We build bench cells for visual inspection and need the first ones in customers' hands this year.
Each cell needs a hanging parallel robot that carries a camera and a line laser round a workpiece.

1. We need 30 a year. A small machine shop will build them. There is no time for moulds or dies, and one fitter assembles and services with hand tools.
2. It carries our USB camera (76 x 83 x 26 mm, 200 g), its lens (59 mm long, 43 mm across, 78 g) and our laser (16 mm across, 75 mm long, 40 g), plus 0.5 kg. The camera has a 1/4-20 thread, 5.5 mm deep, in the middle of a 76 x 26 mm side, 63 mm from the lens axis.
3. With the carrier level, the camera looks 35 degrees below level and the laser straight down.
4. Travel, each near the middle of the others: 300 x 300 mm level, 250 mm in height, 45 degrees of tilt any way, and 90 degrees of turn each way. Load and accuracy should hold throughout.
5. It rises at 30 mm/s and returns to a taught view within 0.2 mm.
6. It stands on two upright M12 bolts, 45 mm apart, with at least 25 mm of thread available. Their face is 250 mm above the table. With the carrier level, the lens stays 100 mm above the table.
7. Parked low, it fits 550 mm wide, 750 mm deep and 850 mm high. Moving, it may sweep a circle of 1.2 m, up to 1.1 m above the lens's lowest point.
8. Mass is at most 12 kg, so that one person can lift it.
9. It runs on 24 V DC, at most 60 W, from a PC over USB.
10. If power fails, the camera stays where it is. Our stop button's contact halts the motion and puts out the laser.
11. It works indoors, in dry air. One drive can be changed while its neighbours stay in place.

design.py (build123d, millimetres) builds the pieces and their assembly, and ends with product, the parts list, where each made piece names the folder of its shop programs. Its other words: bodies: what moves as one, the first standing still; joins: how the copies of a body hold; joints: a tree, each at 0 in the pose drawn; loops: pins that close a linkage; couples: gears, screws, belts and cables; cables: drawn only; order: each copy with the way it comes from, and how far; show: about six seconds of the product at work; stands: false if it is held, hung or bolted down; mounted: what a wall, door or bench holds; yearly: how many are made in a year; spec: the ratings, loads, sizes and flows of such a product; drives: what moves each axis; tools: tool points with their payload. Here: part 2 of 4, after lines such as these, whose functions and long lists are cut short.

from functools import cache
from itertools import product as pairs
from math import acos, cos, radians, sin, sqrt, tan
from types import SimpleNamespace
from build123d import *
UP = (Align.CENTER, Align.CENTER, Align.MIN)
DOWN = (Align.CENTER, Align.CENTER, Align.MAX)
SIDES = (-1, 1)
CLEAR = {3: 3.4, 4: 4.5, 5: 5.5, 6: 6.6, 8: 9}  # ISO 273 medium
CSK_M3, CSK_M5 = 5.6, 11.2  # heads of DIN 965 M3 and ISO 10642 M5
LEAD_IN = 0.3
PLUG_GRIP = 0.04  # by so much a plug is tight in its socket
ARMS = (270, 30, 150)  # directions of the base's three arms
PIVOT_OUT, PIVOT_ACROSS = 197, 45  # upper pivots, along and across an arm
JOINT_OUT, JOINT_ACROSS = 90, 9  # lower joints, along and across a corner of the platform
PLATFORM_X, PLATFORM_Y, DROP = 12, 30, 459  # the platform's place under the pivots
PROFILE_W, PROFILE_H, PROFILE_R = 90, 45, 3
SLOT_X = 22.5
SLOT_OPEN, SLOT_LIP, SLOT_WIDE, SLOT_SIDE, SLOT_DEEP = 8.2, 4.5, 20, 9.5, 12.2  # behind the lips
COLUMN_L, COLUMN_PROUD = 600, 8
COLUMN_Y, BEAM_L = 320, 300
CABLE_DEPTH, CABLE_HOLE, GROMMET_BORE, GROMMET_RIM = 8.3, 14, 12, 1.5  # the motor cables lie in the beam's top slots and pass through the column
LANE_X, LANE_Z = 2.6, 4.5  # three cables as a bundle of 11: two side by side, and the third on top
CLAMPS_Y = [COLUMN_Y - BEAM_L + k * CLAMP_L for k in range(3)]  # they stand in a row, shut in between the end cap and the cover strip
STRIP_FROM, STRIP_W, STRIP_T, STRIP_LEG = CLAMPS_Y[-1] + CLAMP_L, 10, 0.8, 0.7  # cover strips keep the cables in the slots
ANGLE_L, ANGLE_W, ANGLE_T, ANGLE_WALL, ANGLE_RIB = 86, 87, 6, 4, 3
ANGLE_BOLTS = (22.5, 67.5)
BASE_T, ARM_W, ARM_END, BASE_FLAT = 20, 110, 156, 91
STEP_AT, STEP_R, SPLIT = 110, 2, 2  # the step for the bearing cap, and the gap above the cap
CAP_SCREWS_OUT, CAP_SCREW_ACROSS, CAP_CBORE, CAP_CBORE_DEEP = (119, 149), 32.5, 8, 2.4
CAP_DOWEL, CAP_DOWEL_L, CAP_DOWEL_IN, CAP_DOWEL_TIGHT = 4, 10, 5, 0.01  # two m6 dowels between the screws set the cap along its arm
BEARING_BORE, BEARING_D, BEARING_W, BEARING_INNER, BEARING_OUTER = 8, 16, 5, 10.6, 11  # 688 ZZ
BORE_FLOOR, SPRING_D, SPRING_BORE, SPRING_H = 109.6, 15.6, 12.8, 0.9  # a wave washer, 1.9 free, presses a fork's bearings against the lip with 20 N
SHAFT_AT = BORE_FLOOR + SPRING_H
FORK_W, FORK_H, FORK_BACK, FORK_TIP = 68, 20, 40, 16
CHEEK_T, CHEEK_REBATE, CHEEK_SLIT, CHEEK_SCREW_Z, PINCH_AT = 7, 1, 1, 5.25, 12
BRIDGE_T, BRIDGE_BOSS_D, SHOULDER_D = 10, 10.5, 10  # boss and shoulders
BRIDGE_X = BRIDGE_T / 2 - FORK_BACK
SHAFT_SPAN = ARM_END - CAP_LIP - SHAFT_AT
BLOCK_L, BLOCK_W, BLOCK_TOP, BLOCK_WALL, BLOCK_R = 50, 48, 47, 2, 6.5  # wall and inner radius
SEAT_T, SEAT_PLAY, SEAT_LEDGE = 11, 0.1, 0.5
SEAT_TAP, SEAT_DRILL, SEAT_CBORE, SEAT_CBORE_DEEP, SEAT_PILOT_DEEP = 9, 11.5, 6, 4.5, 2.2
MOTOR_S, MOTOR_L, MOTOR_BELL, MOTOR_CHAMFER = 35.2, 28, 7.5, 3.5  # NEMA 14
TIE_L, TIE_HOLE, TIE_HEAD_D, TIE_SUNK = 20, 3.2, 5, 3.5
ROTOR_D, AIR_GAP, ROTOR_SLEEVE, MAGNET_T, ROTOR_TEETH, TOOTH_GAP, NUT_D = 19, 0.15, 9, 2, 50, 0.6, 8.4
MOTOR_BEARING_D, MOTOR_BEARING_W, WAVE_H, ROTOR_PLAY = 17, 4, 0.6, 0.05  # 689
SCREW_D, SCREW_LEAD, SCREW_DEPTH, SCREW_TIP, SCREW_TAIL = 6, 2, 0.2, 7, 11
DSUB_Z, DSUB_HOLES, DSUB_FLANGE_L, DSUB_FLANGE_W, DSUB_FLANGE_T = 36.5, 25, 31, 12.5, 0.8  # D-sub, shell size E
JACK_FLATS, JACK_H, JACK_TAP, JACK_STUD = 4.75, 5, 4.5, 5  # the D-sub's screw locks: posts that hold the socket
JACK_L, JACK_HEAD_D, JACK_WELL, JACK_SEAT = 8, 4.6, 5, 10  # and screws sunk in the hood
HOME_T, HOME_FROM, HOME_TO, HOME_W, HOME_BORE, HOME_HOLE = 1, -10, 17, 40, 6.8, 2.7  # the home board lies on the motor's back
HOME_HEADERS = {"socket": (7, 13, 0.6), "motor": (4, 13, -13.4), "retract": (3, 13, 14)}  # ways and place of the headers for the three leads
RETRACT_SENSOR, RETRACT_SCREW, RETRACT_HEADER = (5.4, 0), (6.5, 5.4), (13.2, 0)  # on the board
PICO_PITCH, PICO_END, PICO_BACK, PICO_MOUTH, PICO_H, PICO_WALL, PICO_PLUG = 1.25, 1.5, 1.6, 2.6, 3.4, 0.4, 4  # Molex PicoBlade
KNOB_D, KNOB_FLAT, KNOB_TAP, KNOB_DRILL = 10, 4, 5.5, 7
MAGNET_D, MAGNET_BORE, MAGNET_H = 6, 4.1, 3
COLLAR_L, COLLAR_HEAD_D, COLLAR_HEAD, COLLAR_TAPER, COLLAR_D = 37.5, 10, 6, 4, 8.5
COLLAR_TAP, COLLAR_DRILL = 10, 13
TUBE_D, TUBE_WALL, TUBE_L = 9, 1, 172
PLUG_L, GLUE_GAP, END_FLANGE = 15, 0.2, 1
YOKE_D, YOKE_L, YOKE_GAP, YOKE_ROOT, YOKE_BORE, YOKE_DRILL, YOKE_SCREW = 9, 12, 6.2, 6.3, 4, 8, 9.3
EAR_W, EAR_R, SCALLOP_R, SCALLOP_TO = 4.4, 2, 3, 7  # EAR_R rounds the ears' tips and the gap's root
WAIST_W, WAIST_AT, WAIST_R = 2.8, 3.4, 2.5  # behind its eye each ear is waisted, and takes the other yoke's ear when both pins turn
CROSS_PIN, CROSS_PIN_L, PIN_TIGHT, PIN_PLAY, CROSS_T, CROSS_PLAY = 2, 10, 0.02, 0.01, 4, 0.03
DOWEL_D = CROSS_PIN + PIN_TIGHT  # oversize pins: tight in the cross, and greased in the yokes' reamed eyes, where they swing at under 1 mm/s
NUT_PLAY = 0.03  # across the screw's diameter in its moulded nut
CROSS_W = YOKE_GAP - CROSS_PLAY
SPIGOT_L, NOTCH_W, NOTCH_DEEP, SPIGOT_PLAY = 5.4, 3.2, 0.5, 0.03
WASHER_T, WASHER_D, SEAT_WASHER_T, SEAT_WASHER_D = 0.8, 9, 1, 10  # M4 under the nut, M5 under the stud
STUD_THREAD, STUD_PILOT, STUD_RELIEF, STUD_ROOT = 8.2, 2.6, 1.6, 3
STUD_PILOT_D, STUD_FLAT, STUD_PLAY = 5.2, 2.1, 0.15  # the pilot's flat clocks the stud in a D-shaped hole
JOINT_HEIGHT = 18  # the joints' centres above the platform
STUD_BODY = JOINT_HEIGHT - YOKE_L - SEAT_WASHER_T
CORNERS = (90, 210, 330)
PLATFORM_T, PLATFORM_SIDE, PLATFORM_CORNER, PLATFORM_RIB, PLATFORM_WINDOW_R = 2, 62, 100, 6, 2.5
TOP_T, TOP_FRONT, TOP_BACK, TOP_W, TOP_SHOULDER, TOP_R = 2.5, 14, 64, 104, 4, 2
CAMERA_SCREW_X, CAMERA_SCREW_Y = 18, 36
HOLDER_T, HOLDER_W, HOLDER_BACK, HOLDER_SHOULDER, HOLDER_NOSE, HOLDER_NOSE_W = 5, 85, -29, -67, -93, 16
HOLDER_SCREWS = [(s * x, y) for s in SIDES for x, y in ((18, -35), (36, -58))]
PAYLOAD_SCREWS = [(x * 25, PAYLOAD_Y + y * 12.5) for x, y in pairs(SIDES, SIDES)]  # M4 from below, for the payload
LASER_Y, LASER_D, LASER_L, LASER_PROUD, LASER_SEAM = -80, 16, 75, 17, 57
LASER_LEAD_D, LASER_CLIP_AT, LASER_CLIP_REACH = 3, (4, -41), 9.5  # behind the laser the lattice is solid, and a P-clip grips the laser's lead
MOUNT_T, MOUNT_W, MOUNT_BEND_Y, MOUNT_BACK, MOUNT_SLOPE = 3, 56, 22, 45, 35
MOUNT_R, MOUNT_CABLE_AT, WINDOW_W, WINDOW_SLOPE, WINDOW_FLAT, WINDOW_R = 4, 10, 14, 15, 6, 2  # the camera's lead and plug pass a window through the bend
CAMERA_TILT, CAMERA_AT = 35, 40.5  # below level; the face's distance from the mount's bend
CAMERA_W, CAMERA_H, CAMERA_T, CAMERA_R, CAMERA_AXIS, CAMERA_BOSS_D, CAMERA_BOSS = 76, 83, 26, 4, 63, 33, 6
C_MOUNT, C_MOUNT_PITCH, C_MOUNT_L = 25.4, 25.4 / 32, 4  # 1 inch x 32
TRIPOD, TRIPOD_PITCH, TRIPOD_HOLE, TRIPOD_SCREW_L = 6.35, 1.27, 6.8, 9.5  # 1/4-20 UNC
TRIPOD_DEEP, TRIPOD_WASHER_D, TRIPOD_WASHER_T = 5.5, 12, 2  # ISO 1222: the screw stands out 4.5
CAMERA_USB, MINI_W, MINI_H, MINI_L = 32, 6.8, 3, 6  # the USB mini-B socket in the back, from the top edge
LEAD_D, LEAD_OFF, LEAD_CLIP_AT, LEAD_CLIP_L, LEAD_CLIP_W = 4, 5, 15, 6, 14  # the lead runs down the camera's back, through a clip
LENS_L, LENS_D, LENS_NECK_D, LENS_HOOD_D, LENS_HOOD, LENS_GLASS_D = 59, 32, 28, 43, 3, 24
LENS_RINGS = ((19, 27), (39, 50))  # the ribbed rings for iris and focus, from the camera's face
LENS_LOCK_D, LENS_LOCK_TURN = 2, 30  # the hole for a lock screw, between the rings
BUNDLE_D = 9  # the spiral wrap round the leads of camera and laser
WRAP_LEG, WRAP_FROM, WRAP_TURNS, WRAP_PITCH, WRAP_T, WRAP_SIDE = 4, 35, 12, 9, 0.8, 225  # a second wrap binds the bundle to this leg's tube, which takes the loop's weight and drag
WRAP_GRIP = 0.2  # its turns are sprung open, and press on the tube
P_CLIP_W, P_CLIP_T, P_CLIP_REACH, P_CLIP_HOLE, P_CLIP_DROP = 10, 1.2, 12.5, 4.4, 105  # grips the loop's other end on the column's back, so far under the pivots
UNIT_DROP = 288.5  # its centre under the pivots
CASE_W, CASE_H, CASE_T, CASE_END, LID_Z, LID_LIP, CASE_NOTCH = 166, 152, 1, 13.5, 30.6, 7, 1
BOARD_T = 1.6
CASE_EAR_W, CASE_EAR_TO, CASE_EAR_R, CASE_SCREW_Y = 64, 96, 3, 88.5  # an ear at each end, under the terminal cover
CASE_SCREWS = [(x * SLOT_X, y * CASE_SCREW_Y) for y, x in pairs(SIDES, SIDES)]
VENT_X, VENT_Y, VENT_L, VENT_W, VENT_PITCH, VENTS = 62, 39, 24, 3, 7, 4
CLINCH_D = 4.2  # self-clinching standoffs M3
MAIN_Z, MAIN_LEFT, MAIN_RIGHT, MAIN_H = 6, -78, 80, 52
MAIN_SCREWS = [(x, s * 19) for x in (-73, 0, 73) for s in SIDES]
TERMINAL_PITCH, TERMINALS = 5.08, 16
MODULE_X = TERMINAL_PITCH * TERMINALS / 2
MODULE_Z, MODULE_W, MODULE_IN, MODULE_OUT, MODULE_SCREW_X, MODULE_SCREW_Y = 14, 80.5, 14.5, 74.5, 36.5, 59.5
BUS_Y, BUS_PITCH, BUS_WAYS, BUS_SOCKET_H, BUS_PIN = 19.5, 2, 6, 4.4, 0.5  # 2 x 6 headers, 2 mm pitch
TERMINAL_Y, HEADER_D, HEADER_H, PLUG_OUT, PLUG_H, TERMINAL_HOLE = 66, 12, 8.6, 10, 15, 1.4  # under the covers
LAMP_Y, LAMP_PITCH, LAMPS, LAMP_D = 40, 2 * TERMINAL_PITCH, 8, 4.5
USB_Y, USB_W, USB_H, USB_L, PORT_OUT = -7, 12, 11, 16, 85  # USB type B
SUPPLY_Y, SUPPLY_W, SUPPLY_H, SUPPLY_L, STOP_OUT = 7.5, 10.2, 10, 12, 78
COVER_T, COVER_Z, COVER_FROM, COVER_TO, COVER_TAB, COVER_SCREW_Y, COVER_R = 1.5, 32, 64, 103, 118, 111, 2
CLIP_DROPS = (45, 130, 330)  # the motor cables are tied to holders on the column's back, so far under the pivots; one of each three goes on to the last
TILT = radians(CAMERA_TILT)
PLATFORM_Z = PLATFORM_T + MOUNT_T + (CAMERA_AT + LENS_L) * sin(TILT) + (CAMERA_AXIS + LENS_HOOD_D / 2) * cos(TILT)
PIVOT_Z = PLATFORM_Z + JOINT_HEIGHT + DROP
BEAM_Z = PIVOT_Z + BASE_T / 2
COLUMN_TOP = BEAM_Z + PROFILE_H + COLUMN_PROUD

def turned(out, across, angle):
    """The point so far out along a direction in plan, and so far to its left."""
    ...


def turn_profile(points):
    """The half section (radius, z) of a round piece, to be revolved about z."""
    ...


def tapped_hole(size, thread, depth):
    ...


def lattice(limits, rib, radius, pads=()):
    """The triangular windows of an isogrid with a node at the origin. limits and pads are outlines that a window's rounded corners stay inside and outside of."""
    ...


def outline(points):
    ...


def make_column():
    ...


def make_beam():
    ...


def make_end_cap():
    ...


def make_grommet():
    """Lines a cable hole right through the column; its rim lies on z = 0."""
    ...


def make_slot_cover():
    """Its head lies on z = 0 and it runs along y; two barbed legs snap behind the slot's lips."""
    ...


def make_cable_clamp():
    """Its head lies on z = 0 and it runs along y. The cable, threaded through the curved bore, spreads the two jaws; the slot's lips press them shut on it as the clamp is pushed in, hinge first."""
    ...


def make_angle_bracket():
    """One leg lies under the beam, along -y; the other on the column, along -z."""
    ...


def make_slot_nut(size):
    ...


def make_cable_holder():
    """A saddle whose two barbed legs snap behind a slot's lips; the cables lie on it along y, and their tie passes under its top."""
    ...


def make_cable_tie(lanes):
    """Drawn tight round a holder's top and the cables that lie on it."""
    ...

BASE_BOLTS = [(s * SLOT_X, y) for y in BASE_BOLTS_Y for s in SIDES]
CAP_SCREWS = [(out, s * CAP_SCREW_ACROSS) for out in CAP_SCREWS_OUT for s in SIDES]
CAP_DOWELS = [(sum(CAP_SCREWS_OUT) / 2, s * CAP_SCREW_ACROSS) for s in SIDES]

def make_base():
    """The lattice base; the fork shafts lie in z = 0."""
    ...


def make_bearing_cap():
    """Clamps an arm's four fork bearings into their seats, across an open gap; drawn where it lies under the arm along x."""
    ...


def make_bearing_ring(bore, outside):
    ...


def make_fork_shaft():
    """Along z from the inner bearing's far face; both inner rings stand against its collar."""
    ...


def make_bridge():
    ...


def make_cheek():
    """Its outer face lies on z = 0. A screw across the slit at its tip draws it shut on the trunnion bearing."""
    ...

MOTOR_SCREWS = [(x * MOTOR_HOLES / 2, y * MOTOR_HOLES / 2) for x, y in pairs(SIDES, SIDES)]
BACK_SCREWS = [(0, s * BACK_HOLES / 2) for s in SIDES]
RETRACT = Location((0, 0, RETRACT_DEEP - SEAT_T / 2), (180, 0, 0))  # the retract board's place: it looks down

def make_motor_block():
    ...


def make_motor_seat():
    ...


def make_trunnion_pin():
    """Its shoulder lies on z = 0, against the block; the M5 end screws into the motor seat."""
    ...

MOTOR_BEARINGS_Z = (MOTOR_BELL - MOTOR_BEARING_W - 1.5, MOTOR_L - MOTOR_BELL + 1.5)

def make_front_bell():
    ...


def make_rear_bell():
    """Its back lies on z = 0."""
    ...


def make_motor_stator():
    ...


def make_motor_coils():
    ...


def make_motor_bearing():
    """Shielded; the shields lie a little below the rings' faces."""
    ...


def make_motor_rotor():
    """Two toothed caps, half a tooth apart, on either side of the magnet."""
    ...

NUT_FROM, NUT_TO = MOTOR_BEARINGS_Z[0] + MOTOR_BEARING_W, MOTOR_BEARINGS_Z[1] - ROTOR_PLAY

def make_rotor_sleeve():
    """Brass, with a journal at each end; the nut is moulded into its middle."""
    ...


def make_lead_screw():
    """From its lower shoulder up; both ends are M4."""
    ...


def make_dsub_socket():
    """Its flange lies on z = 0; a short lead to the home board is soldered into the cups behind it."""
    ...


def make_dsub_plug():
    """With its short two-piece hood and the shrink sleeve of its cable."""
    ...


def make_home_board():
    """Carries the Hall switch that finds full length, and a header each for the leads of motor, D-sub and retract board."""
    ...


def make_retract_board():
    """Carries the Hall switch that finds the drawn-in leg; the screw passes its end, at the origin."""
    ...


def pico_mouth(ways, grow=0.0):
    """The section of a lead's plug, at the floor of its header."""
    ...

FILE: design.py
def make_pico_header(ways):
    """Lies on the board; its mouth looks along x."""
    with BuildPart() as header:
        with Locations(((PICO_MOUTH - PICO_BACK) / 2, 0)):
            Box(PICO_BACK + PICO_MOUTH, (ways - 1) * PICO_PITCH + 2 * PICO_END, PICO_H, align=UP)
        extrude(pico_mouth(ways), amount=PICO_PLUG, mode=Mode.SUBTRACT)
    return header.part


def make_pico_plug(ways):
    with BuildPart() as plug:
        extrude(pico_mouth(ways, PLUG_GRIP), amount=PICO_PLUG + 1)
    return plug.part


# ================================================================ leg
def make_knob():
    with BuildPart() as knob:
        Sphere(KNOB_D / 2)
        split(bisect_by=Plane.XY.offset(-KNOB_FLAT))
        with Locations(Location((0, 0, -KNOB_FLAT), (180, 0, 0))):
            add(tapped_hole(4, KNOB_TAP, KNOB_DRILL), mode=Mode.SUBTRACT)
    return knob.part


PLUG_D = TUBE_D - 2 * TUBE_WALL - GLUE_GAP


def make_collar():
    """Its shoulder lies on z = 0, on the tube's end."""
    neck = COLLAR_L - COLLAR_HEAD
    with BuildPart() as collar:
        revolve(turn_profile([(0, -PLUG_L), (PLUG_D / 2 - 0.5, -PLUG_L), (PLUG_D / 2, 0.5 - PLUG_L), (PLUG_D / 2, 0), (COLLAR_D / 2, 0), (COLLAR_D / 2, neck - COLLAR_TAPER),
                              (COLLAR_HEAD_D / 2, neck), (COLLAR_HEAD_D / 2, COLLAR_L - LEAD_IN), (COLLAR_HEAD_D / 2 - LEAD_IN, COLLAR_L), (0, COLLAR_L)]), Axis.Z)
        with Locations((0, 0, COLLAR_L)):
            add(tapped_hole(4, COLLAR_TAP, COLLAR_DRILL), mode=Mode.SUBTRACT)
    return collar.part


def make_leg_tube():
    with BuildPart() as tube:
        with BuildSketch():
            Circle(TUBE_D / 2)
            Circle(TUBE_D / 2 - TUBE_WALL, mode=Mode.SUBTRACT)
        extrude(amount=TUBE_L)
    return tube.part


WRAP_REACH, WRAP_L = (TUBE_D + BUNDLE_D) / 2, WRAP_TURNS * WRAP_PITCH


def make_leg_wrap():
    """Wound round the tube, on the z axis, and the bundle beside it."""
    with BuildPart() as wrap:  # its turns are drawn as rings
        with BuildSketch(), Locations((WRAP_REACH / 2, 0)):
            SlotCenterToCenter(WRAP_REACH, TUBE_D + 2 * WRAP_T)
            SlotCenterToCenter(WRAP_REACH, TUBE_D - WRAP_GRIP, mode=Mode.SUBTRACT)
        extrude(amount=WRAP_L)
        with BuildSketch(*[Plane.XY.offset(k * WRAP_PITCH) for k in range(1, WRAP_TURNS)]), Locations((WRAP_REACH / 2, 0)):
            SlotCenterToCenter(WRAP_REACH, TUBE_D + 3 * WRAP_T)
            SlotCenterToCenter(WRAP_REACH, TUBE_D + WRAP_T / 2, mode=Mode.SUBTRACT)
        extrude(amount=0.5, both=True, mode=Mode.SUBTRACT)
    return wrap.part


SPIGOT_D = YOKE_BORE - SPIGOT_PLAY
SPIGOT = [(0, -SPIGOT_L), (SPIGOT_D / 2 - LEAD_IN, -SPIGOT_L), (SPIGOT_D / 2, LEAD_IN - SPIGOT_L), (SPIGOT_D / 2, 0), (YOKE_D / 2, 0)]


NOTCH_AT = (YOKE_BORE - NOTCH_DEEP, 0, YOKE_SCREW - YOKE_L)


def make_tube_end():
    """Its flange lies on z = 0, on the upper yoke."""
    tip = END_FLANGE + PLUG_L
    with BuildPart() as end:
        revolve(turn_profile([*SPIGOT, (YOKE_D / 2, END_FLANGE), (PLUG_D / 2, END_FLANGE), (PLUG_D / 2, tip - 0.5), (PLUG_D / 2 - 0.5, tip), (0, tip)]), Axis.Z)
        with Locations(NOTCH_AT):
            Box(YOKE_BORE, YOKE_BORE, NOTCH_W, mode=Mode.SUBTRACT)  # seats the set screw; its flanks carry the leg's pull
    return end.part


def make_platform_stud():
    """Its face lies on z = 0, on the lower yoke; the M4 end passes through the platform. Flat and notch lie on the same side."""
    tip, neck, pilot, crest, root = STUD_BODY + STUD_THREAD, STUD_BODY + STUD_PILOT, STUD_PILOT_D / 2, 4 / 2, STUD_ROOT / 2
    with BuildPart() as stud:
        revolve(turn_profile([*SPIGOT, (YOKE_D / 2, STUD_BODY), (pilot, STUD_BODY), (pilot, neck - LEAD_IN), (pilot - LEAD_IN, neck), (root, neck), (root, neck + STUD_RELIEF),
                              (crest, neck + STUD_RELIEF), (crest, tip - crest + root), (root, tip), (0, tip)]), Axis.Z)
        with Locations(NOTCH_AT):
            Box(YOKE_BORE, YOKE_BORE, NOTCH_W, mode=Mode.SUBTRACT)
        with Locations((STUD_FLAT + YOKE_D / 2, 0, STUD_BODY)):
            Box(YOKE_D, YOKE_D, STUD_PILOT, align=UP, mode=Mode.SUBTRACT)
    return stud.part


def make_yoke():
    """Half of a universal joint: the pin lies along x, the hub up z. Stock joints stop at 45 degrees; with 35 about one pin, these ears pass 90 about the other."""
    with BuildPart() as yoke:
        with Locations((0, 0, YOKE_L)):
            Cylinder(YOKE_D / 2, YOKE_L + EAR_W / 2, align=DOWN)
        with BuildSketch(Plane.YZ):  # a scallop on each flank clears the other yoke
            with Locations(*[(s * (EAR_W + YOKE_D) / 2, SCALLOP_TO) for s in SIDES]):
                RectangleRounded(YOKE_D, 2 * YOKE_L, SCALLOP_R, align=(Align.CENTER, Align.MAX))
            with Locations((0, EAR_R - EAR_W / 2)):
                Rectangle(YOKE_D, EAR_W, align=(Align.CENTER, Align.MAX))
            RectangleRounded(EAR_W, EAR_W, EAR_R, mode=Mode.SUBTRACT)
            with Locations(*[(s * (WAIST_W / 2 + WAIST_R), WAIST_AT) for s in SIDES]):
                Circle(WAIST_R)
            Circle((DOWEL_D + PIN_PLAY) / 2)
        extrude(amount=YOKE_D / 2, both=True, mode=Mode.SUBTRACT)
        with BuildSketch(Plane.XZ):
            RectangleRounded(YOKE_GAP, 2 * YOKE_ROOT, EAR_R)
        extrude(amount=YOKE_D / 2, both=True, mode=Mode.SUBTRACT)
        with Locations((0, 0, YOKE_L)):
            CounterSinkHole(YOKE_BORE / 2, YOKE_BORE / 2 + LEAD_IN, YOKE_DRILL, counter_sink_angle=90)
        with Locations(*[Plane((0, 0, YOKE_SCREW), z_dir=way) for way in ((1, 0, 0), (0, 1, 0))]):
            Cylinder(3 / 2, YOKE_D, align=UP, mode=Mode.SUBTRACT)  # M3
    return yoke.part


def make_cross():
    """A long pin is pressed through it along x, and two short ones against that along y."""
    with BuildPart() as cross:
        Box(CROSS_W, CROSS_W, CROSS_T)
        with Locations(Plane.YZ, Plane.XZ):
            Hole(CROSS_PIN / 2)
    return cross.part


def make_dowel(d, length):
    """Its leading end lies on z = 0."""
    with BuildPart() as dowel:
        Cylinder(d / 2, length, align=UP)
        chamfer(dowel.edges().filter_by(GeomType.CIRCLE), round(d / 10, 1))
    return dowel.part


# ================================================================ platform: its top face lies on z = 0
JOINTS = [turned(JOINT_OUT, s * JOINT_ACROSS, corner) for corner in CORNERS for s in SIDES]
STUD_TURNS = [corner - 60 * s for corner in CORNERS for s in SIDES[::-1]]  # each stud's flat looks along its leg's arm
CAMERA_SCREWS = [(s * CAMERA_SCREW_X, CAMERA_SCREW_Y) for s in SIDES]


def platform_corners(inset=0):
    out = PLATFORM_CORNER - inset
    across = (PLATFORM_SIDE - inset - out / 2) * 2 / sqrt(3)
    return [turned(out, s * across, corner) for corner in CORNERS for s in SIDES]


def make_platform():
    with BuildSketch() as stud_hole:
        Circle((STUD_PILOT_D + STUD_PLAY) / 2)
        split(bisect_by=Plane.YZ.offset(STUD_FLAT + STUD_PLAY / 2), keep=Keep.BOTTOM)
    with BuildPart() as platform:
        with BuildSketch() as plan:
            Polygon(*platform_corners(), align=None)
            fillet(plan.vertices(), 1)
            windows = lattice(outline(platform_corners(PLATFORM_RIB / 2 + 1)), PLATFORM_RIB, PLATFORM_WINDOW_R)
            add([w for w in windows if min(w.distance_to((x, y, 0)) for x, y in [*JOINTS, LASER_CLIP_AT]) > WASHER_D / 2], mode=Mode.SUBTRACT)
            with Locations(*map(Location, JOINTS, STUD_TURNS)):
                add(stud_hole.sketch, mode=Mode.SUBTRACT)
            with Locations(*CAMERA_SCREWS):
                Circle(CLEAR[3] / 2, mode=Mode.SUBTRACT)
            with Locations(LASER_CLIP_AT):
                Circle(CLEAR[4] / 2, mode=Mode.SUBTRACT)
        extrude(amount=-PLATFORM_T)
        with Locations(*HOLDER_SCREWS):
            CounterSinkHole(CLEAR[3] / 2, CSK_M3 / 2, counter_sink_angle=90)
    return platform.part


def make_top_plate():
    """Stiffens the lattice where the camera hangs."""
    back = TOP_W / 2 - (TOP_BACK - TOP_FRONT - TOP_SHOULDER) * tan(radians(30))
    half = [(TOP_W / 2, TOP_FRONT), (TOP_W / 2, TOP_FRONT + TOP_SHOULDER), (back, TOP_BACK)]
    with BuildPart() as plate:
        with BuildSketch() as plan:
            Polygon(*half, *[(-x, y) for x, y in half[::-1]], align=None)
            fillet(plan.vertices(), TOP_R)
        extrude(amount=TOP_T)
        with Locations(*[(x, y, TOP_T) for x, y in CAMERA_SCREWS]):
            CounterSinkHole(CLEAR[3] / 2, CSK_M3 / 2, counter_sink_angle=90)
    return plate.part


HOLDER_HALF = [(HOLDER_NOSE_W / 2, HOLDER_NOSE), (HOLDER_W / 2, HOLDER_SHOULDER), (HOLDER_W / 2, HOLDER_BACK)]
HOLDER_OUTLINE = HOLDER_HALF + [(-x, y) for x, y in HOLDER_HALF[::-1]]


def make_laser_holder():
    with BuildPart() as holder:
        with BuildSketch():
            Polygon(*HOLDER_OUTLINE, align=None)
        extrude(amount=-HOLDER_T)
        with Locations(Location((0, LASER_Y, -HOLDER_T), (180, 0, 0))):
            CounterSinkHole(LASER_D / 2, LASER_D / 2 + LEAD_IN, counter_sink_angle=90)
        with Locations(*HOLDER_SCREWS):
            Hole(3 / 2)  # M3
        with Locations(LASER_CLIP_AT, *PAYLOAD_SCREWS):
            Hole(4 / 2)  # M4
        with Locations(Plane((0, LASER_Y, -HOLDER_T / 2), z_dir=(0, -1, 0))):
            Cylinder(3 / 2, LASER_Y - HOLDER_NOSE, align=UP, mode=Mode.SUBTRACT)  # M3, for the set screw
    return holder.part


def bent(points, thickness, radius):
    """The section of a bent sheet: points run along one face, and the metal lies to their left."""
    way = [(Vector(b) - Vector(a)).normalized() for a, b in zip(points, points[1:])]
    left = [Vector(-w.Y, w.X) for w in way]
    far = [Vector(points[0]) + left[0] * thickness]
    far += [Vector(p) + (a + b) * (thickness / (1 + a.dot(b))) for p, a, b in zip(points[1:], left, left[1:])]
    far += [Vector(points[-1]) + left[-1] * thickness]
    with BuildSketch() as section:
        Polygon(*points, *[(p.X, p.Y) for p in far[::-1]], align=None)
        for near, other, a, b in zip(points[1:], far[1:], way, way[1:]):
            inner, outer = (other, near) if a.cross(b).Z > 0 else (near, other)
            fillet(section.vertices().sort_by_distance(inner)[0], radius)
            fillet(section.vertices().sort_by_distance(outer)[0], radius + thickness)
    return section.sketch


# The mount's sloping underside, on which the camera's tripod side lies: its y runs up the slope to the bend.
SLOPE = Location((0, MOUNT_BEND_Y, -MOUNT_T), (CAMERA_TILT, 0, 0))
TRIPOD_AT = CAMERA_AT - CAMERA_T / 2


def make_camera_mount():
    """Its level flange lies under z = 0."""
    tip = (MOUNT_BEND_Y - MOUNT_SLOPE * cos(TILT), -MOUNT_T - MOUNT_SLOPE * sin(TILT))
    with BuildPart() as mount:
        with BuildSketch(Plane.YZ):
            add(bent([tip, (MOUNT_BEND_Y, -MOUNT_T), (MOUNT_BACK, -MOUNT_T)], MOUNT_T, MOUNT_R))
        extrude(amount=MOUNT_W / 2, both=True)
        with Locations(*CAMERA_SCREWS):
            Hole(CLEAR[3] / 2)
        with BuildSketch(Plane(SLOPE)):
            with Locations((0, -TRIPOD_AT)):
                Circle(TRIPOD_HOLE / 2)
            with Locations((0, WINDOW_R)):
                RectangleRounded(WINDOW_W, WINDOW_SLOPE + WINDOW_R, WINDOW_R, align=(Align.CENTER, Align.MAX))
        extrude(amount=MOUNT_T + 1, both=True, mode=Mode.SUBTRACT)
        with BuildSketch(), Locations((0, MOUNT_BEND_Y)):
            RectangleRounded(WINDOW_W, 2 * WINDOW_FLAT, WINDOW_R)
        extrude(amount=-MOUNT_T - 1, mode=Mode.SUBTRACT)
    return mount.part


def make_camera():
    """Its face lies on z = 0 and the lens looks along z; the tripod side is at +y."""
    with BuildPart() as camera:
        with BuildSketch(), Locations((0, CAMERA_AXIS - CAMERA_H / 2)):
            RectangleRounded(CAMERA_W, CAMERA_H, CAMERA_R)
        extrude(amount=-CAMERA_T)
        fillet(camera.edges().filter_by(Plane.XY), 1)
        Cylinder(CAMERA_BOSS_D / 2, CAMERA_BOSS, align=UP)
        with Locations((0, 0, CAMERA_BOSS)):
            Cylinder(C_MOUNT / 2, 17.5, align=DOWN, mode=Mode.SUBTRACT)  # down to the sensor
        with Locations(Location((0, CAMERA_AXIS, -CAMERA_T / 2), (-90, 0, 0))):
            Cylinder(TRIPOD / 2, TRIPOD_DEEP, align=DOWN, mode=Mode.SUBTRACT)
        with Locations((0, CAMERA_AXIS - CAMERA_USB, -CAMERA_T)):
            Box(MINI_W, MINI_H, MINI_L, align=UP, mode=Mode.SUBTRACT)
    return camera.part


def make_camera_plug():
    """An angled USB mini-B plug; its lead leaves along +y."""
    with BuildPart() as plug:
        with BuildSketch(), Locations((0, 3)):
            RectangleRounded(11, 16, 2)
        extrude(amount=-10)
        Box(MINI_W + PLUG_GRIP, MINI_H + PLUG_GRIP, MINI_L, align=UP)
    return plug.part


def make_lead_clip():
    """Sticks on z = 0 and grips a lead that runs along y, so that a pull doesn't reach the plug."""
    with BuildPart() as clip:
        with BuildSketch(Plane.XZ):
            Rectangle(LEAD_CLIP_W, 1.5, align=(Align.CENTER, Align.MIN))
            Rectangle(LEAD_D, LEAD_OFF, align=(Align.CENTER, Align.MIN))
            with Locations((0, LEAD_OFF)):
                Circle(LEAD_D / 2 + 1.2)
                Circle(LEAD_D / 2, mode=Mode.SUBTRACT)
                Rectangle(0.7 * LEAD_D, LEAD_D, align=(Align.CENTER, Align.MIN), mode=Mode.SUBTRACT)
        extrude(amount=LEAD_CLIP_L / 2, both=True)
    return clip.part


def make_lens():
    """Drawn on the camera's face."""
    r, neck, hood, glass = LENS_D / 2, LENS_NECK_D / 2, LENS_HOOD_D / 2, LENS_GLASS_D / 2
    with BuildPart() as lens:
        revolve(turn_profile([(8, CAMERA_BOSS - C_MOUNT_L), (C_MOUNT / 2, CAMERA_BOSS - C_MOUNT_L), (C_MOUNT / 2, CAMERA_BOSS), (neck, CAMERA_BOSS), (neck, 14), (r - 0.5, 14),
                              (r - 0.5, LENS_RINGS[1][1] + 2), (hood, LENS_L - LENS_HOOD), (hood, LENS_L), (hood - 2, LENS_L), (hood - 3, LENS_L - 2), (r + 1, LENS_L - 2),
                              (glass + 1, LENS_L - 4), (glass - 0.8, LENS_L - 5.4), (glass, LENS_L - 6), (glass, LENS_L - 11), (8, LENS_L - 11)]), Axis.Z)
        for start, end in LENS_RINGS:
            with BuildSketch(Plane.XY.offset(start)):
                Circle(r + 0.3)
                Circle(r - 1, mode=Mode.SUBTRACT)
                with PolarLocations(r + 0.3, 40):
                    Rectangle(1, 1, mode=Mode.SUBTRACT)
            extrude(amount=end - start)
        with Locations(Rot(0, 0, LENS_LOCK_TURN) * Location((0, r, (LENS_RINGS[0][1] + LENS_RINGS[1][0]) / 2), (-90, 0, 0))):
            Hole(LENS_LOCK_D / 2, 2)
    return lens.part


def make_lens_glass():
    r = LENS_GLASS_D / 2
    with BuildPart() as glass:
        with BuildSketch(Plane.XZ):
            with BuildLine():
                Polyline((0, LENS_L - 3), (0, LENS_L - 11), (r, LENS_L - 11), (r, LENS_L - 6))
                TangentArc((0, LENS_L - 3), (r, LENS_L - 6), tangent=(1, 0))
            make_face()
        revolve(axis=Axis.Z)
    return glass.part


def make_laser():
    """Hangs from z = 0, where its lead enters."""
    r = LASER_D / 2 - 0.02
    with BuildPart() as laser:
        revolve(turn_profile([(0, 0), (0, 3 - LASER_L), (4, 3 - LASER_L), (4, -LASER_L), (r - 0.5, -LASER_L), (r, 0.5 - LASER_L), (r, -LASER_SEAM - 1), (r - 0.7, -LASER_SEAM - 0.5),
                              (r - 0.7, 0.5 - LASER_SEAM), (r, 1 - LASER_SEAM), (r, -0.5), (r - 0.5, 0)]), Axis.Z)
    return laser.part


# ================================================================ I/O unit
MODULES = [Rot(0, 0, turn) * Pos(s * MODULE_X, 0) for turn, s in ((0, -1), (0, 1), (180, 1), (180, -1))]  # slots A, B, C and D
LAMPS_X = [(k - (LAMPS - 1) / 2) * LAMP_PITCH for k in range(LAMPS)]
TERMINALS_X = [(k - (TERMINALS - 1) / 2) * TERMINAL_PITCH for k in range(TERMINALS)]
BUS_PINS = [((k - (BUS_WAYS - 1) / 2) * BUS_PITCH, BUS_Y + s * BUS_PITCH / 2) for k in range(BUS_WAYS) for s in SIDES]
in_slots = lambda points: [tuple((slot * Pos(x, y)).position)[:2] for slot in MODULES for x, y in points]
MODULE_SCREWS = in_slots([(s * MODULE_SCREW_X, MODULE_SCREW_Y) for s in SIDES])
LID_SCREWS = [(x, y) for x, y in MODULE_SCREWS if abs(x) > MODULE_X]
VENTS_AT = [(x * VENT_X, y * (VENT_Y + (k - (VENTS - 1) / 2) * VENT_PITCH)) for x, y in pairs(SIDES, SIDES) for k in range(VENTS)]
CASE_SIDE = LID_Z - 0.2
CASE_INSET = 2 * CASE_T + CASE_NOTCH  # a wall ends this far short of the corner
PORT_Z, LID_POST = MAIN_Z + BOARD_T, LID_Z - MODULE_Z - BOARD_T
PORTS = [(1, USB_Y, USB_W, USB_H), (1, SUPPLY_Y, SUPPLY_W, SUPPLY_H), (-1, 0, SUPPLY_W, SUPPLY_H)]  # side, y, width and height: USB, supply, stop loop
PORT_PLAY = 0.5
USB_PINS = [(PORT_OUT - x, USB_Y + s * y) for x, y in ((15, 1.25), (13, 1.25)) for s in SIDES]
USB_LEGS = [(PORT_OUT - 10.3, USB_Y + s * 6.02) for s in SIDES]
SUPPLY_PIN = 8  # the pins' row, behind a spring terminal's face

def make_case():
    w, h = CASE_W / 2, CASE_H / 2
    with BuildPart() as case:
        with BuildSketch(Plane.XZ):
            add(bent([(-w, CASE_SIDE), (-w, 0), (w, 0), (w, CASE_SIDE)], CASE_T, CASE_T))
        extrude(amount=h - CASE_INSET, both=True)
        with BuildSketch(Plane.YZ):
            add(bent([(-h, CASE_END), (-h, 0), (h, 0), (h, CASE_END)], CASE_T, CASE_T))
        extrude(amount=w - CASE_INSET, both=True)
        with Locations(*[(0, s * h) for s in SIDES]):
            Box(CASE_EAR_W + 2 * CASE_NOTCH, 2 * CASE_INSET, CASE_END, align=UP, mode=Mode.SUBTRACT)  # the end walls part for the ears
        with BuildSketch():
            RectangleRounded(CASE_EAR_W, 2 * CASE_EAR_TO, CASE_EAR_R)
        extrude(amount=CASE_T)
        with BuildSketch():
            with Locations(*CASE_SCREWS):
                Circle(CLEAR[6] / 2)
            with Locations(*MAIN_SCREWS, *MODULE_SCREWS):
                Circle(CLINCH_D / 2)
            with Locations(*VENTS_AT):
                SlotOverall(VENT_L, VENT_W)
        extrude(amount=CASE_T, mode=Mode.SUBTRACT)
        for side, y, width, height in PORTS:
            with Locations((side * w, y, PORT_Z + height / 2)):
                Box(2 * CASE_T, width + 2 * PORT_PLAY, height + 2 * PORT_PLAY, mode=Mode.SUBTRACT)
    return case.part


def make_lid():
    h, top = CASE_H / 2, LID_Z + CASE_T
    with BuildPart() as lid:
        with BuildSketch(Plane.YZ):
            add(bent([(h, top - LID_LIP), (h, top), (-h, top), (-h, top - LID_LIP)], CASE_T, CASE_T))
        extrude(amount=CASE_W / 2, both=True)
        with Locations(*in_slots([(x, LAMP_Y) for x in LAMPS_X])):
            Hole(LAMP_D / 2)
        with Locations(*LID_SCREWS):
            Hole(CLEAR[3] / 2)
    return lid.part


COVER_EDGE = 2 * COVER_T + 1  # beside its tab, the cover's end wall stops this far from the column's face


def make_terminal_cover():
    front = COVER_Z + COVER_T
    with BuildPart() as cover:
        with BuildSketch(Plane.YZ):
            add(bent([(COVER_TAB, COVER_T), (COVER_TO, COVER_T), (COVER_TO, front), (COVER_FROM, front)], COVER_T, COVER_T))
        extrude(amount=CASE_W / 2, both=True)
        with Locations(*[(s * (PROFILE_W + CASE_W) / 2, COVER_TO, 0) for s in SIDES]):
            Box(CASE_W, CASE_W, COVER_EDGE, align=UP, mode=Mode.SUBTRACT)
        corners = cover.edges().filter_by(Axis.Z).group_by(Axis.Y)
        fillet(corners[0] + corners[-1], COVER_R)
        with Locations(*[(s * SLOT_X, COVER_SCREW_Y) for s in SIDES]):
            Hole(CLEAR[6] / 2)
    return cover.part


def make_main_board():
    with BuildPart() as board:
        with BuildSketch():
            with Locations((MAIN_LEFT, 0)):
                Rectangle(MAIN_RIGHT - MAIN_LEFT, MAIN_H, align=(Align.MIN, Align.CENTER))
            terminals = [(x, y + s * TERMINAL_PITCH / 2) for x, y in ((PORT_OUT - SUPPLY_PIN, SUPPLY_Y), (SUPPLY_PIN - STOP_OUT, 0)) for s in SIDES]
            for d, points in ((3.2, MAIN_SCREWS), (0.8, in_slots(BUS_PINS)), (0.9, USB_PINS), (2.3, USB_LEGS), (1.3, terminals)):
                with Locations(*points):
                    Circle(d / 2, mode=Mode.SUBTRACT)
        extrude(amount=BOARD_T)
    return board.part


def module_board():
    """The outline that all modules share; the origin lies on the unit's middle line."""
    with BuildSketch() as plan:
        with Locations((0, MODULE_IN)):
            Rectangle(MODULE_W, MODULE_OUT - MODULE_IN, align=(Align.CENTER, Align.MIN))
        for d, points in ((3.2, [(s * MODULE_SCREW_X, MODULE_SCREW_Y) for s in SIDES]), (0.8, BUS_PINS), (TERMINAL_HOLE, [(x, TERMINAL_Y) for x in TERMINALS_X])):
            with Locations(*points):
                Circle(d / 2, mode=Mode.SUBTRACT)
    return plan.sketch


def make_stepper_module():
    with BuildPart() as board:
        extrude(module_board(), amount=BOARD_T)
    return board.part


def make_io_module():
    with BuildPart() as board:
        extrude(module_board(), amount=BOARD_T)
    return board.part


def make_bus_socket():
    """Stands on the main board."""
    with BuildPart() as socket:
        with Locations((0, BUS_Y)):
            Box(BUS_WAYS * BUS_PITCH + 0.5, 2 * BUS_PITCH, BUS_SOCKET_H, align=UP)
        with Locations(*BUS_PINS):
            Box(BUS_PIN, BUS_PIN, 2.6, align=DOWN)
            with Locations((0, 0, BUS_SOCKET_H)):
                Box(BUS_PIN, BUS_PIN, 3.8, align=DOWN, mode=Mode.SUBTRACT)
    return socket.part


def make_bus_header():
    """Hangs under a module."""
    bar = MODULE_Z - PORT_Z - BUS_SOCKET_H
    with BuildPart() as header:
        with Locations((0, BUS_Y)):
            Box(BUS_WAYS * BUS_PITCH, 2 * BUS_PITCH, bar, align=DOWN)
        with Locations(*[(x, y, 2.6) for x, y in BUS_PINS]):
            Box(BUS_PIN, BUS_PIN, 2.6 + bar + 3.5, align=DOWN)
    return header.part


TERMINAL_L = TERMINALS * TERMINAL_PITCH


def make_terminal_header():
    """Phoenix MSTB 2,5/16-G-5,08: it has no end walls, so two stand in a row without loss of pitch. Its mouth lies in the case's wall."""
    with BuildPart() as header:
        with Locations((0, CASE_H / 2 - HEADER_D / 2)):
            Box(TERMINAL_L, HEADER_D, HEADER_H, align=UP)
        with Locations((0, CASE_H / 2, 1)):
            Box(TERMINAL_L, 16, HEADER_H - 2, align=UP, mode=Mode.SUBTRACT)
        with Locations(*[(x, TERMINAL_Y) for x in TERMINALS_X]):
            Cylinder(0.6, 3.4, align=DOWN)
        with Locations(*[(x, CASE_H / 2 - 4.5, HEADER_H / 2) for x in TERMINALS_X]):
            Box(1, 7, 1)  # the contact pins
    return header.part


def make_terminal_plug():
    face = CASE_H / 2
    with BuildPart() as plug:
        with Locations((0, face - 3.5, HEADER_H / 2)):
            Box(TERMINAL_L, 9, HEADER_H - 2.2)
        with Locations(*[(x, face - 4.5, HEADER_H / 2) for x in TERMINALS_X]):
            Box(1 - PLUG_GRIP, 8, 1 - PLUG_GRIP, mode=Mode.SUBTRACT)  # the contacts grip the pins
        with Locations((0, face + PLUG_OUT / 2 + 0.1)):
            Box(TERMINAL_L, PLUG_OUT - 0.2, PLUG_H, align=UP)
        with Locations(*[(x, face + PLUG_OUT, PLUG_H / 3) for x in TERMINALS_X]):
            Box(3, 4, 4, mode=Mode.SUBTRACT)  # the wires' mouths
        with Locations(*[(x, face + PLUG_OUT / 2, PLUG_H) for x in TERMINALS_X]):
            Cylinder(1.9, 2, align=DOWN, mode=Mode.SUBTRACT)  # the clamp screws' wells
    return plug.part


def make_usb_socket():
    with BuildPart() as socket:
        with Locations((PORT_OUT - USB_L / 2, USB_Y)):
            Box(USB_L, USB_W, USB_H, align=UP)
        with BuildSketch(Plane.YZ.offset(PORT_OUT)) as mouth, Locations((USB_Y, USB_H / 2)):
            Rectangle(8.5, 7.8)
            chamfer(mouth.vertices().group_by(Axis.Y)[-1], 1.5)
            Rectangle(5.6, 3.2, mode=Mode.SUBTRACT)
        extrude(amount=-9, mode=Mode.SUBTRACT)
        for d, points in ((0.7, USB_PINS), (2, USB_LEGS)):
            with Locations(*points):
                Cylinder(d / 2, 3, align=DOWN)
    return socket.part


def make_spring_terminal():
    """Two poles; the wires enter its face, x = 0."""
    with BuildPart() as terminal:
        with Locations((-SUPPLY_L / 2, 0)):
            Box(SUPPLY_L, SUPPLY_W, SUPPLY_H, align=UP)
        with BuildSketch(Plane.YZ), GridLocations(TERMINAL_PITCH, 0, 2, 1):
            with Locations((0, SUPPLY_H / 3)):
                Circle(1.6)
            with Locations((0, SUPPLY_H - 2.5)):
                Rectangle(3, 2)  # the release button
        extrude(amount=-3, mode=Mode.SUBTRACT)
        with Locations((-SUPPLY_PIN, 0)), GridLocations(0, TERMINAL_PITCH, 1, 2):
            Cylinder(0.5, 3.4, align=DOWN)
    return terminal.part


def make_light_pipe():
    """Eight rods on a bar, which sticks to the lid from behind. z = 0 is the lid's inner face."""
    with BuildPart() as pipe:
        with Locations((0, LAMP_Y)):
            Box(LAMPS_X[-1] - LAMPS_X[0] + LAMP_D + 1, LAMP_D + 1, 1.5, align=DOWN)
        with Locations(*[(x, LAMP_Y) for x in LAMPS_X]):
            Cylinder(LAMP_D / 2 - 0.15, CASE_T - 0.2, align=UP)
            Cylinder(1.5, LID_POST - 1.6, align=DOWN)
    return pipe.part


def make_usb_plug():
    """Type A, on the camera's lead; the lead enters at z = 0."""
    with BuildPart() as plug:
        with BuildSketch():
            RectangleRounded(16, 8, 2)
        extrude(amount=-22)
        with Locations((0, 0, -22)):
            Box(12, 4.5, 12, align=DOWN)
    return plug.part


# ================================================================ fasteners
def shank(d, length, top=0.0):
    return [(0, -length), (d * 0.39, -length), (d / 2, d * 0.11 - length), (d / 2, top)]


def make_screw(d, length, head, head_d, head_h, key=None):
    """head: "cap", "button", "pan", "sunk" or "set". key: the hexagon socket's size; without it, a cross recess."""
    r, top = head_d / 2, head_h * (head in ("cap", "button", "pan"))
    with BuildPart() as screw:
        with BuildSketch(Plane.XZ):
            with BuildLine():
                if head in ("button", "pan"):
                    rim, crown = head_h * {"button": 0.15, "pan": 0.45}[head], r * {"button": 0.4, "pan": 0.58}[head]
                    Polyline((crown, top), (0, top), *shank(d, length), (r, 0), (r, rim))
                    RadiusArc((r, rim), (crown, top), -1.1 * r)
                else:
                    side = {"cap": [(r, 0), (r, 0.9 * top), (0.9 * r, top)], "sunk": [(r, 0)], "set": []}[head]
                    Polyline(*shank(d, length, (d / 2 - r) * (head == "sunk")), *side, (0, top), close=True)
            make_face()
        revolve(axis=Axis.Z)
        with BuildSketch(Plane.XY.offset(top)):
            if key:
                RegularPolygon(key / 2, 6, major_radius=False)
            else:
                Rectangle(r, d / 4.5)
                Rectangle(d / 4.5, r)
        extrude(amount=-0.55 * head_h, mode=Mode.SUBTRACT)
    return screw.part


def make_nut(d, flats, height, collar=0.0):
    """collar: the height of a lock nut's rim round its nylon insert."""
    with BuildPart() as nut:
        Cylinder(0.58 * flats, height, align=UP)
        chamfer(nut.edges().filter_by(GeomType.CIRCLE), 0.06 * flats)
        with BuildSketch():
            RegularPolygon(flats / 2, 6, major_radius=False)
            Circle(d / 2, mode=Mode.SUBTRACT)
        extrude(amount=height, mode=Mode.INTERSECT)
        if collar:
            with BuildSketch(Plane.XY.offset(height)):
                Circle(0.47 * flats)
                Circle(d / 2, mode=Mode.SUBTRACT)
            extrude(amount=collar)
            fillet(nut.edges().group_by(Axis.Z)[-1].sort_by(SortBy.RADIUS)[-1], 0.4)
    return nut.part


def make_sleeve(bore, outside, height):
    with BuildPart() as sleeve:
        Cylinder(outside / 2, height, align=UP)
        Hole(bore / 2)
    return sleeve.part


def make_post(flats, height, tap, stud):
    """A hexagon post on z = 0, with an M3 thread above and an M3 stud below."""
    with BuildPart() as post:
        with BuildSketch():
            RegularPolygon(flats / 2, 6, major_radius=False, rotation=30)
        extrude(amount=height)
        with Locations((0, 0, height)):
            Cylinder(3 / 2, tap, align=DOWN, mode=Mode.SUBTRACT)
        Cylinder(3 / 2, stud, align=DOWN)
    return post.part


# ================================================================ places
def frame(origin, x_dir, z_dir):
    return Plane(origin, x_dir=x_dir, z_dir=z_dir).location


def point(place, x=0.0, y=0.0, z=0.0):
    return (place * Pos(x, y, z)).position


def way(place, x=0.0, y=0.0, z=0.0):
    return (point(place, x, y, z) - place.position).normalized()


PLATFORM = Pos(PLATFORM_X, PLATFORM_Y, PLATFORM_Z)
BASE = Pos(0, 0, PIVOT_Z)
COLUMN = Pos(0, COLUMN_Y + PROFILE_H / 2, COLUMN_TOP)
BEAM = Location((0, COLUMN_Y - BEAM_L, BEAM_Z + PROFILE_H / 2), (90, 0, 0))
ANGLE = Pos(0, COLUMN_Y, BEAM_Z)
UNIT = Location((0, COLUMN_Y, PIVOT_Z - UNIT_DROP), (90, 0, 0))
UNDER = PLATFORM * Pos(0, 0, -PLATFORM_T)
CAMERA = UNDER * SLOPE * Location((0, -CAMERA_AT, -CAMERA_AXIS), (90, 0, 0))
FLIP = Rot(180, 0, 0)


def lay_leg(arm, side):
    """The places of one leg's links. The two legs of an arm go to two different corners of the platform."""
    pivot = point(BASE, *turned(PIVOT_OUT, side * PIVOT_ACROSS, arm))
    seat = Vector(*turned(JOINT_OUT, -side * JOINT_ACROSS, arm + 60 * side), JOINT_HEIGHT)
    joint = point(PLATFORM, *seat)
    out, across, up = Vector(turned(1, 0, arm)), Vector(turned(0, 1, arm)), (pivot - joint).normalized()
    trunnion, upper_pin = up.cross(out).normalized(), across.cross(up).normalized()
    return SimpleNamespace(
        pivot=pivot, joint=joint, seat=seat, out=out, across=across, up=up, trunnion=trunnion, upper_pin=upper_pin, length=(pivot - joint).length,
        shaft=frame(pivot - out * (PIVOT_OUT - SHAFT_AT), across, out), fork=frame(pivot, out, out.cross(trunnion)), block=frame(pivot, trunnion.cross(up), up),
        corner=Vector(turned(1, 0, arm + 60 * side)), leg=frame(joint, upper_pin, up), cross=frame(joint, across, across.cross(upper_pin)), yoke=frame(joint, across, (0, 0, -1)), stud=frame(joint, out, (0, 0, -1)))


LEGS = [lay_leg(arm, side) for arm in ARMS for side in SIDES]
CHEEKS = [Location((0, s * FORK_W / 2, 0), (-90 * s, 0, 0)) for s in SIDES]  # on a fork
PINS = [Location((0, s * BLOCK_W / 2, 0), (-90 * s, 0, 0)) for s in SIDES]  # on a block
MOTOR = Pos(0, 0, SEAT_T / 2)
HOME = MOTOR * Pos(0, 0, MOTOR_L)
HEADERS = {lead: HOME * Pos(x, y, HOME_T) for lead, (_, x, y) in HOME_HEADERS.items()}
RETRACT_HEADERS = [HEADERS["retract"], RETRACT * Pos(*RETRACT_HEADER, HOME_T)]  # at the two ends of the retract board's lead
SOCKET = frame((DSUB_FLANGE_T - BLOCK_L / 2, 0, DSUB_Z), (0, -1, 0), (-1, 0, 0))
LONG_PIN = Location((-CROSS_PIN_L / 2, 0, 0), (0, 90, 0))  # on a cross
SHORT_PINS = [Location((0, s * DOWEL_D / 2, 0), (-90 * s, 0, 0)) for s in SIDES]
SET_SCREW = Location((YOKE_D / 2, 0, YOKE_SCREW), (0, 90, 0))
FORK_BEARINGS = [leg.shaft * Pos(0, 0, z) for leg in LEGS for z in (0, SHAFT_SPAN - BEARING_W)]
TRUNNION_BEARINGS = [leg.fork * cheek * Pos(0, 0, -BEARING_W) for leg in LEGS for cheek in CHEEKS]
COVERS = [UNIT * Rot(0, 0, turn) for turn in (0, 180)]

# Screws into the profiles: a place on the profile's face, with z out of it and x along the slot.
COLUMN_BOLTS = [frame(point(ANGLE, s * SLOT_X, 0, -at), (0, 0, -1), (0, -1, 0)) for at in ANGLE_BOLTS[::-1] for s in SIDES]
BEAM_BOLTS = [frame(point(ANGLE, s * SLOT_X, -at), (0, 1, 0), (0, 0, -1)) for at in ANGLE_BOLTS[::-1] for s in SIDES]
BASE_BOLT_PLACES = [frame((x, y, BEAM_Z), (0, 1, 0), (0, 0, -1)) for x, y in BASE_BOLTS]
CASE_BOLTS = [cover * Location((s * SLOT_X, CASE_SCREW_Y), -90) for cover in COVERS for s in SIDES]
COVER_BOLTS = [cover * Location((s * SLOT_X, COVER_SCREW_Y), -90) for cover in COVERS for s in SIDES]
CLIPS = [Location((s * SLOT_X, COLUMN_Y + PROFILE_H, PIVOT_Z - drop), (-90, 0, 0)) for drop in CLIP_DROPS for s in SIDES]
CLAMPS = [Pos(s * SLOT_X, y, BEAM_Z + PROFILE_H) for y in CLAMPS_Y for s in SIDES]
LASER_CLIP = PLATFORM * Pos(*LASER_CLIP_AT)
COLUMN_CLIP = frame((SLOT_X, COLUMN_Y + PROFILE_H, PIVOT_Z - P_CLIP_DROP), (1, 0, 0), (0, 1, 0))
LEG_WRAP = LEGS[WRAP_LEG - 1].leg * Location((0, 0, WRAP_FROM), (0, 0, WRAP_SIDE))
USB_PLUG = Pos(0, COLUMN_Y + PROFILE_H + 10, PIVOT_Z - P_CLIP_DROP - 110)

if __name__ == "__main__":
    end_cap, bearing_cap, cover, holder = make_end_cap(), make_bearing_cap(), make_terminal_cover(), make_cable_holder()
    nut_m8, nut_m6, grommet, slot_cover = make_slot_nut(8), make_slot_nut(6), make_grommet(), make_slot_cover()
    clamp, bundle_tie, cable_tie = make_cable_clamp(), make_cable_tie([(-LANE_X, 0), (LANE_X, 0), (0, LANE_Z)]), make_cable_tie([(0, 0)])
    cap_dowel, fork_spring = make_dowel(CAP_DOWEL + CAP_DOWEL_TIGHT, CAP_DOWEL_L), make_sleeve(SPRING_BORE, SPRING_D, SPRING_H)  # the washer is flat, at its working height
    inner_ring, outer_ring = make_bearing_ring(BEARING_BORE, BEARING_INNER), make_bearing_ring(BEARING_OUTER, BEARING_D)
    shaft, bridge, cheek, block, seat, pin = make_fork_shaft(), make_bridge(), make_cheek(), make_motor_block(), make_motor_seat(), make_trunnion_pin()
    front_bell, rear_bell, stator, coils, motor_bearing = make_front_bell(), make_rear_bell(), make_motor_stator(), make_motor_coils(), make_motor_bearing()
    rotor, rotor_sleeve, tie_screw = make_motor_rotor(), make_rotor_sleeve(), make_screw(3, TIE_L, "pan", TIE_HEAD_D, 2)
    rotor_magnet, rotor_nut = make_sleeve(ROTOR_SLEEVE + 2, ROTOR_D - 2, MAGNET_T), make_sleeve(SCREW_D + NUT_PLAY, NUT_D, NUT_TO - NUT_FROM)
    wave_washer = make_sleeve(MOTOR_BEARING_D - 3.2, MOTOR_BEARING_D - 0.4, WAVE_H)  # flat, at its working height
    lead_screw, dsub_socket, dsub_plug, home_board, retract_board = make_lead_screw(), make_dsub_socket(), make_dsub_plug(), make_home_board(), make_retract_board()
    magnet, jack_post = make_sleeve(MAGNET_BORE, MAGNET_D, MAGNET_H), make_post(JACK_FLATS, JACK_H, JACK_TAP, JACK_STUD)
    lead_headers, lead_plugs = ({lead: make(ways) for lead, (ways, *_) in HOME_HEADERS.items()} for make in (make_pico_header, make_pico_plug))
    knob, collar, tube, tube_end, stud = make_knob(), make_collar(), make_leg_tube(), make_tube_end(), make_platform_stud()
    yoke, cross, long_pin, short_pin = make_yoke(), make_cross(), make_dowel(DOWEL_D, CROSS_PIN_L), make_dowel(DOWEL_D, (CROSS_PIN_L - CROSS_PIN) / 2)
    washer, seat_washer = make_sleeve(4.3, WASHER_D, WASHER_T), make_sleeve(5.3, SEAT_WASHER_D, SEAT_WASHER_T)
    stepper_module, bus_socket, bus_header, light_pipe = make_stepper_module(), make_bus_socket(), make_bus_header(), make_light_pipe()
    terminal_header, terminal_plug, spring_terminal, lid_post = make_terminal_header(), make_terminal_plug(), make_spring_terminal(), make_post(5.5, LID_POST, 6, 6)
    short_standoff, tall_standoff = make_sleeve(3, CLINCH_D, MAIN_Z), make_sleeve(3, CLINCH_D, MODULE_Z)
    bracket_screw, base_screw, cap_screw = make_screw(8, 16, "button", 14, 4.4, 5), make_screw(8, 30, "cap", 13, 8, 6), make_screw(4, 16, "button", 7.6, 2.2, 2.5)
    shaft_screw, cheek_screw, holder_screw = make_screw(5, 10, "sunk", CSK_M5, 3.1, 3), make_screw(3, 16, "sunk", CSK_M3, 1.65), make_screw(3, 6, "sunk", CSK_M3, 1.65)
    mount_screw, motor_screw, pan_screw = make_screw(3, 12, "sunk", CSK_M3, 1.65), make_screw(3, 10, "cap", 5.5, 3, 2.5), make_screw(3, 6, "pan", 5.6, 2.4)
    case_screw, cover_screw, set_screw = make_screw(6, 12, "button", 10.5, 3.3, 4), make_screw(6, 12, "pan", 12, 4.6), make_screw(3, 3, "set", 3, 2.1, 1.5)
    stud_nut, mount_nut, jack_screw, home_screw = make_nut(4, 7, 3.2), make_nut(3, 5.5, 2.4, 1.6), make_screw(3, JACK_L, "pan", JACK_HEAD_D, 2), make_screw(2.5, 4, "pan", 5, 2.1)
    main, modules = UNIT * Pos(0, 0, PORT_Z), [UNIT * slot * Pos(0, 0, MODULE_Z) for slot in MODULES]
    assembly = Compound(children=[
        COLUMN * make_column(),  # Column-1
        BEAM * make_beam(),  # Beam-1
        *[place * end_cap for place in (COLUMN, BEAM)],  # End cap
        ANGLE * make_angle_bracket(),  # Angle bracket-1
        *[place * Pos(0, 0, -SLOT_LIP) * nut_m8 for place in COLUMN_BOLTS + BEAM_BOLTS + BASE_BOLT_PLACES],  # Slot nut M8
        *[place * Pos(0, 0, ANGLE_T) * bracket_screw for place in COLUMN_BOLTS + BEAM_BOLTS],  # Bracket screw
        *[place * holder for place in CLIPS],  # Cable holder
        *[place * bundle_tie for place in CLIPS[:-2]],  # Bundle tie
        *[place * cable_tie for place in CLIPS[-2:]],  # Cable tie
        *[place * clamp for place in CLAMPS],  # Cable clamp
        *[COLUMN * Location((s * SLOT_X, PROFILE_H / 2, -COLUMN_PROUD - CABLE_DEPTH), (-90, 0, 0)) * grommet for s in SIDES],  # Grommet
        *[Pos(s * SLOT_X, STRIP_FROM, BEAM_Z + PROFILE_H) * slot_cover for s in SIDES],  # Slot cover
        BASE * make_base(),  # Base-1
        *[place * Pos(0, 0, BASE_T) * base_screw for place in BASE_BOLT_PLACES],  # Base screw
        *[BASE * Rot(0, 0, arm) * bearing_cap for arm in ARMS],  # Bearing cap
        *[BASE * Rot(0, 0, arm) * Pos(x, y, CAP_CBORE_DEEP - BASE_T / 2) * FLIP * cap_screw for arm in ARMS for x, y in CAP_SCREWS],  # Cap screw
        *[BASE * Rot(0, 0, arm) * Pos(x, y, SPLIT / 2 + CAP_DOWEL_IN) * FLIP * cap_dowel for arm in ARMS for x, y in CAP_DOWELS],  # Cap dowel
        *[leg.shaft * Pos(0, 0, -SPRING_H) * fork_spring for leg in LEGS],  # Fork wave washer
        *[place * inner_ring for place in FORK_BEARINGS + TRUNNION_BEARINGS],  # Bearing inner ring
        *[place * outer_ring for place in FORK_BEARINGS + TRUNNION_BEARINGS],  # Bearing outer ring
        *[leg.shaft * shaft for leg in LEGS],  # Fork shaft
        *[leg.fork * bridge for leg in LEGS],  # Bridge
        *[leg.fork * Location((BRIDGE_T - FORK_BACK, 0, 0), (0, 90, 0)) * shaft_screw for leg in LEGS],  # Shaft screw
        *[leg.fork * place * cheek for leg in LEGS for place in CHEEKS],  # Cheek
        *[leg.fork * place * Pos(BRIDGE_X, s * CHEEK_SCREW_Z) * cheek_screw for leg in LEGS for place in CHEEKS for s in SIDES],  # Cheek screw
        *[leg.fork * place * Location((PINCH_AT, FORK_H / 2, -CHEEK_T / 2), (-90, 0, 0)) * cheek_screw for leg in LEGS for place in CHEEKS],  # Pinch screw
        *[leg.block * block for leg in LEGS],  # Motor block
        *[leg.block * seat for leg in LEGS],  # Motor seat
        *[leg.block * Location((-BLOCK_L / 2, 0, 0), (0, -90, 0)) * holder_screw for leg in LEGS],  # Block screw
        *[leg.block * place * pin for leg in LEGS for place in PINS],  # Trunnion pin
        *[leg.block * Pos(x, y, SEAT_CBORE_DEEP - SEAT_T / 2) * FLIP * motor_screw for leg in LEGS for x, y in MOTOR_SCREWS],  # Motor screw
        *[leg.block * MOTOR * front_bell for leg in LEGS],  # Front bell
        *[leg.block * MOTOR * Pos(0, 0, MOTOR_L) * FLIP * rear_bell for leg in LEGS],  # Rear bell
        *[leg.block * MOTOR * Pos(x, y, MOTOR_L - TIE_SUNK) * tie_screw for leg in LEGS for x, y in MOTOR_SCREWS],  # Tie screw
        *[leg.block * MOTOR * stator for leg in LEGS],  # Motor stator
        *[leg.block * MOTOR * coils for leg in LEGS],  # Motor coils
        *[leg.block * MOTOR * Pos(0, 0, z) * motor_bearing for leg in LEGS for z in MOTOR_BEARINGS_Z],  # Motor bearing
        *[leg.block * MOTOR * Pos(0, 0, MOTOR_BEARINGS_Z[1] + MOTOR_BEARING_W) * wave_washer for leg in LEGS],  # Preload washer
        *[leg.block * MOTOR * rotor for leg in LEGS],  # Motor rotor
        *[leg.block * MOTOR * Pos(0, 0, (MOTOR_L - MAGNET_T) / 2) * rotor_magnet for leg in LEGS],  # Rotor magnet
        *[leg.block * MOTOR * rotor_sleeve for leg in LEGS],  # Rotor sleeve
        *[leg.block * MOTOR * Pos(0, 0, NUT_FROM) * rotor_nut for leg in LEGS],  # Rotor nut
        *[leg.block * HOME * home_board for leg in LEGS],  # Home board
        *[leg.block * HOME * Pos(x, y, HOME_T) * home_screw for leg in LEGS for x, y in BACK_SCREWS],  # Home board screw
        *[leg.block * HEADERS["motor"] * lead_headers["motor"] for leg in LEGS],  # Motor lead header
        *[leg.block * HEADERS["motor"] * lead_plugs["motor"] for leg in LEGS],  # Motor lead plug
        *[leg.block * HEADERS["socket"] * lead_headers["socket"] for leg in LEGS],  # Socket lead header
        *[leg.block * HEADERS["socket"] * lead_plugs["socket"] for leg in LEGS],  # Socket lead plug
        *[leg.block * RETRACT * retract_board for leg in LEGS],  # Retract board
        *[leg.block * RETRACT * Pos(*RETRACT_SCREW, HOME_T) * home_screw for leg in LEGS],  # Retract board screw
        *[leg.block * place * lead_headers["retract"] for leg in LEGS for place in RETRACT_HEADERS],  # Retract lead header
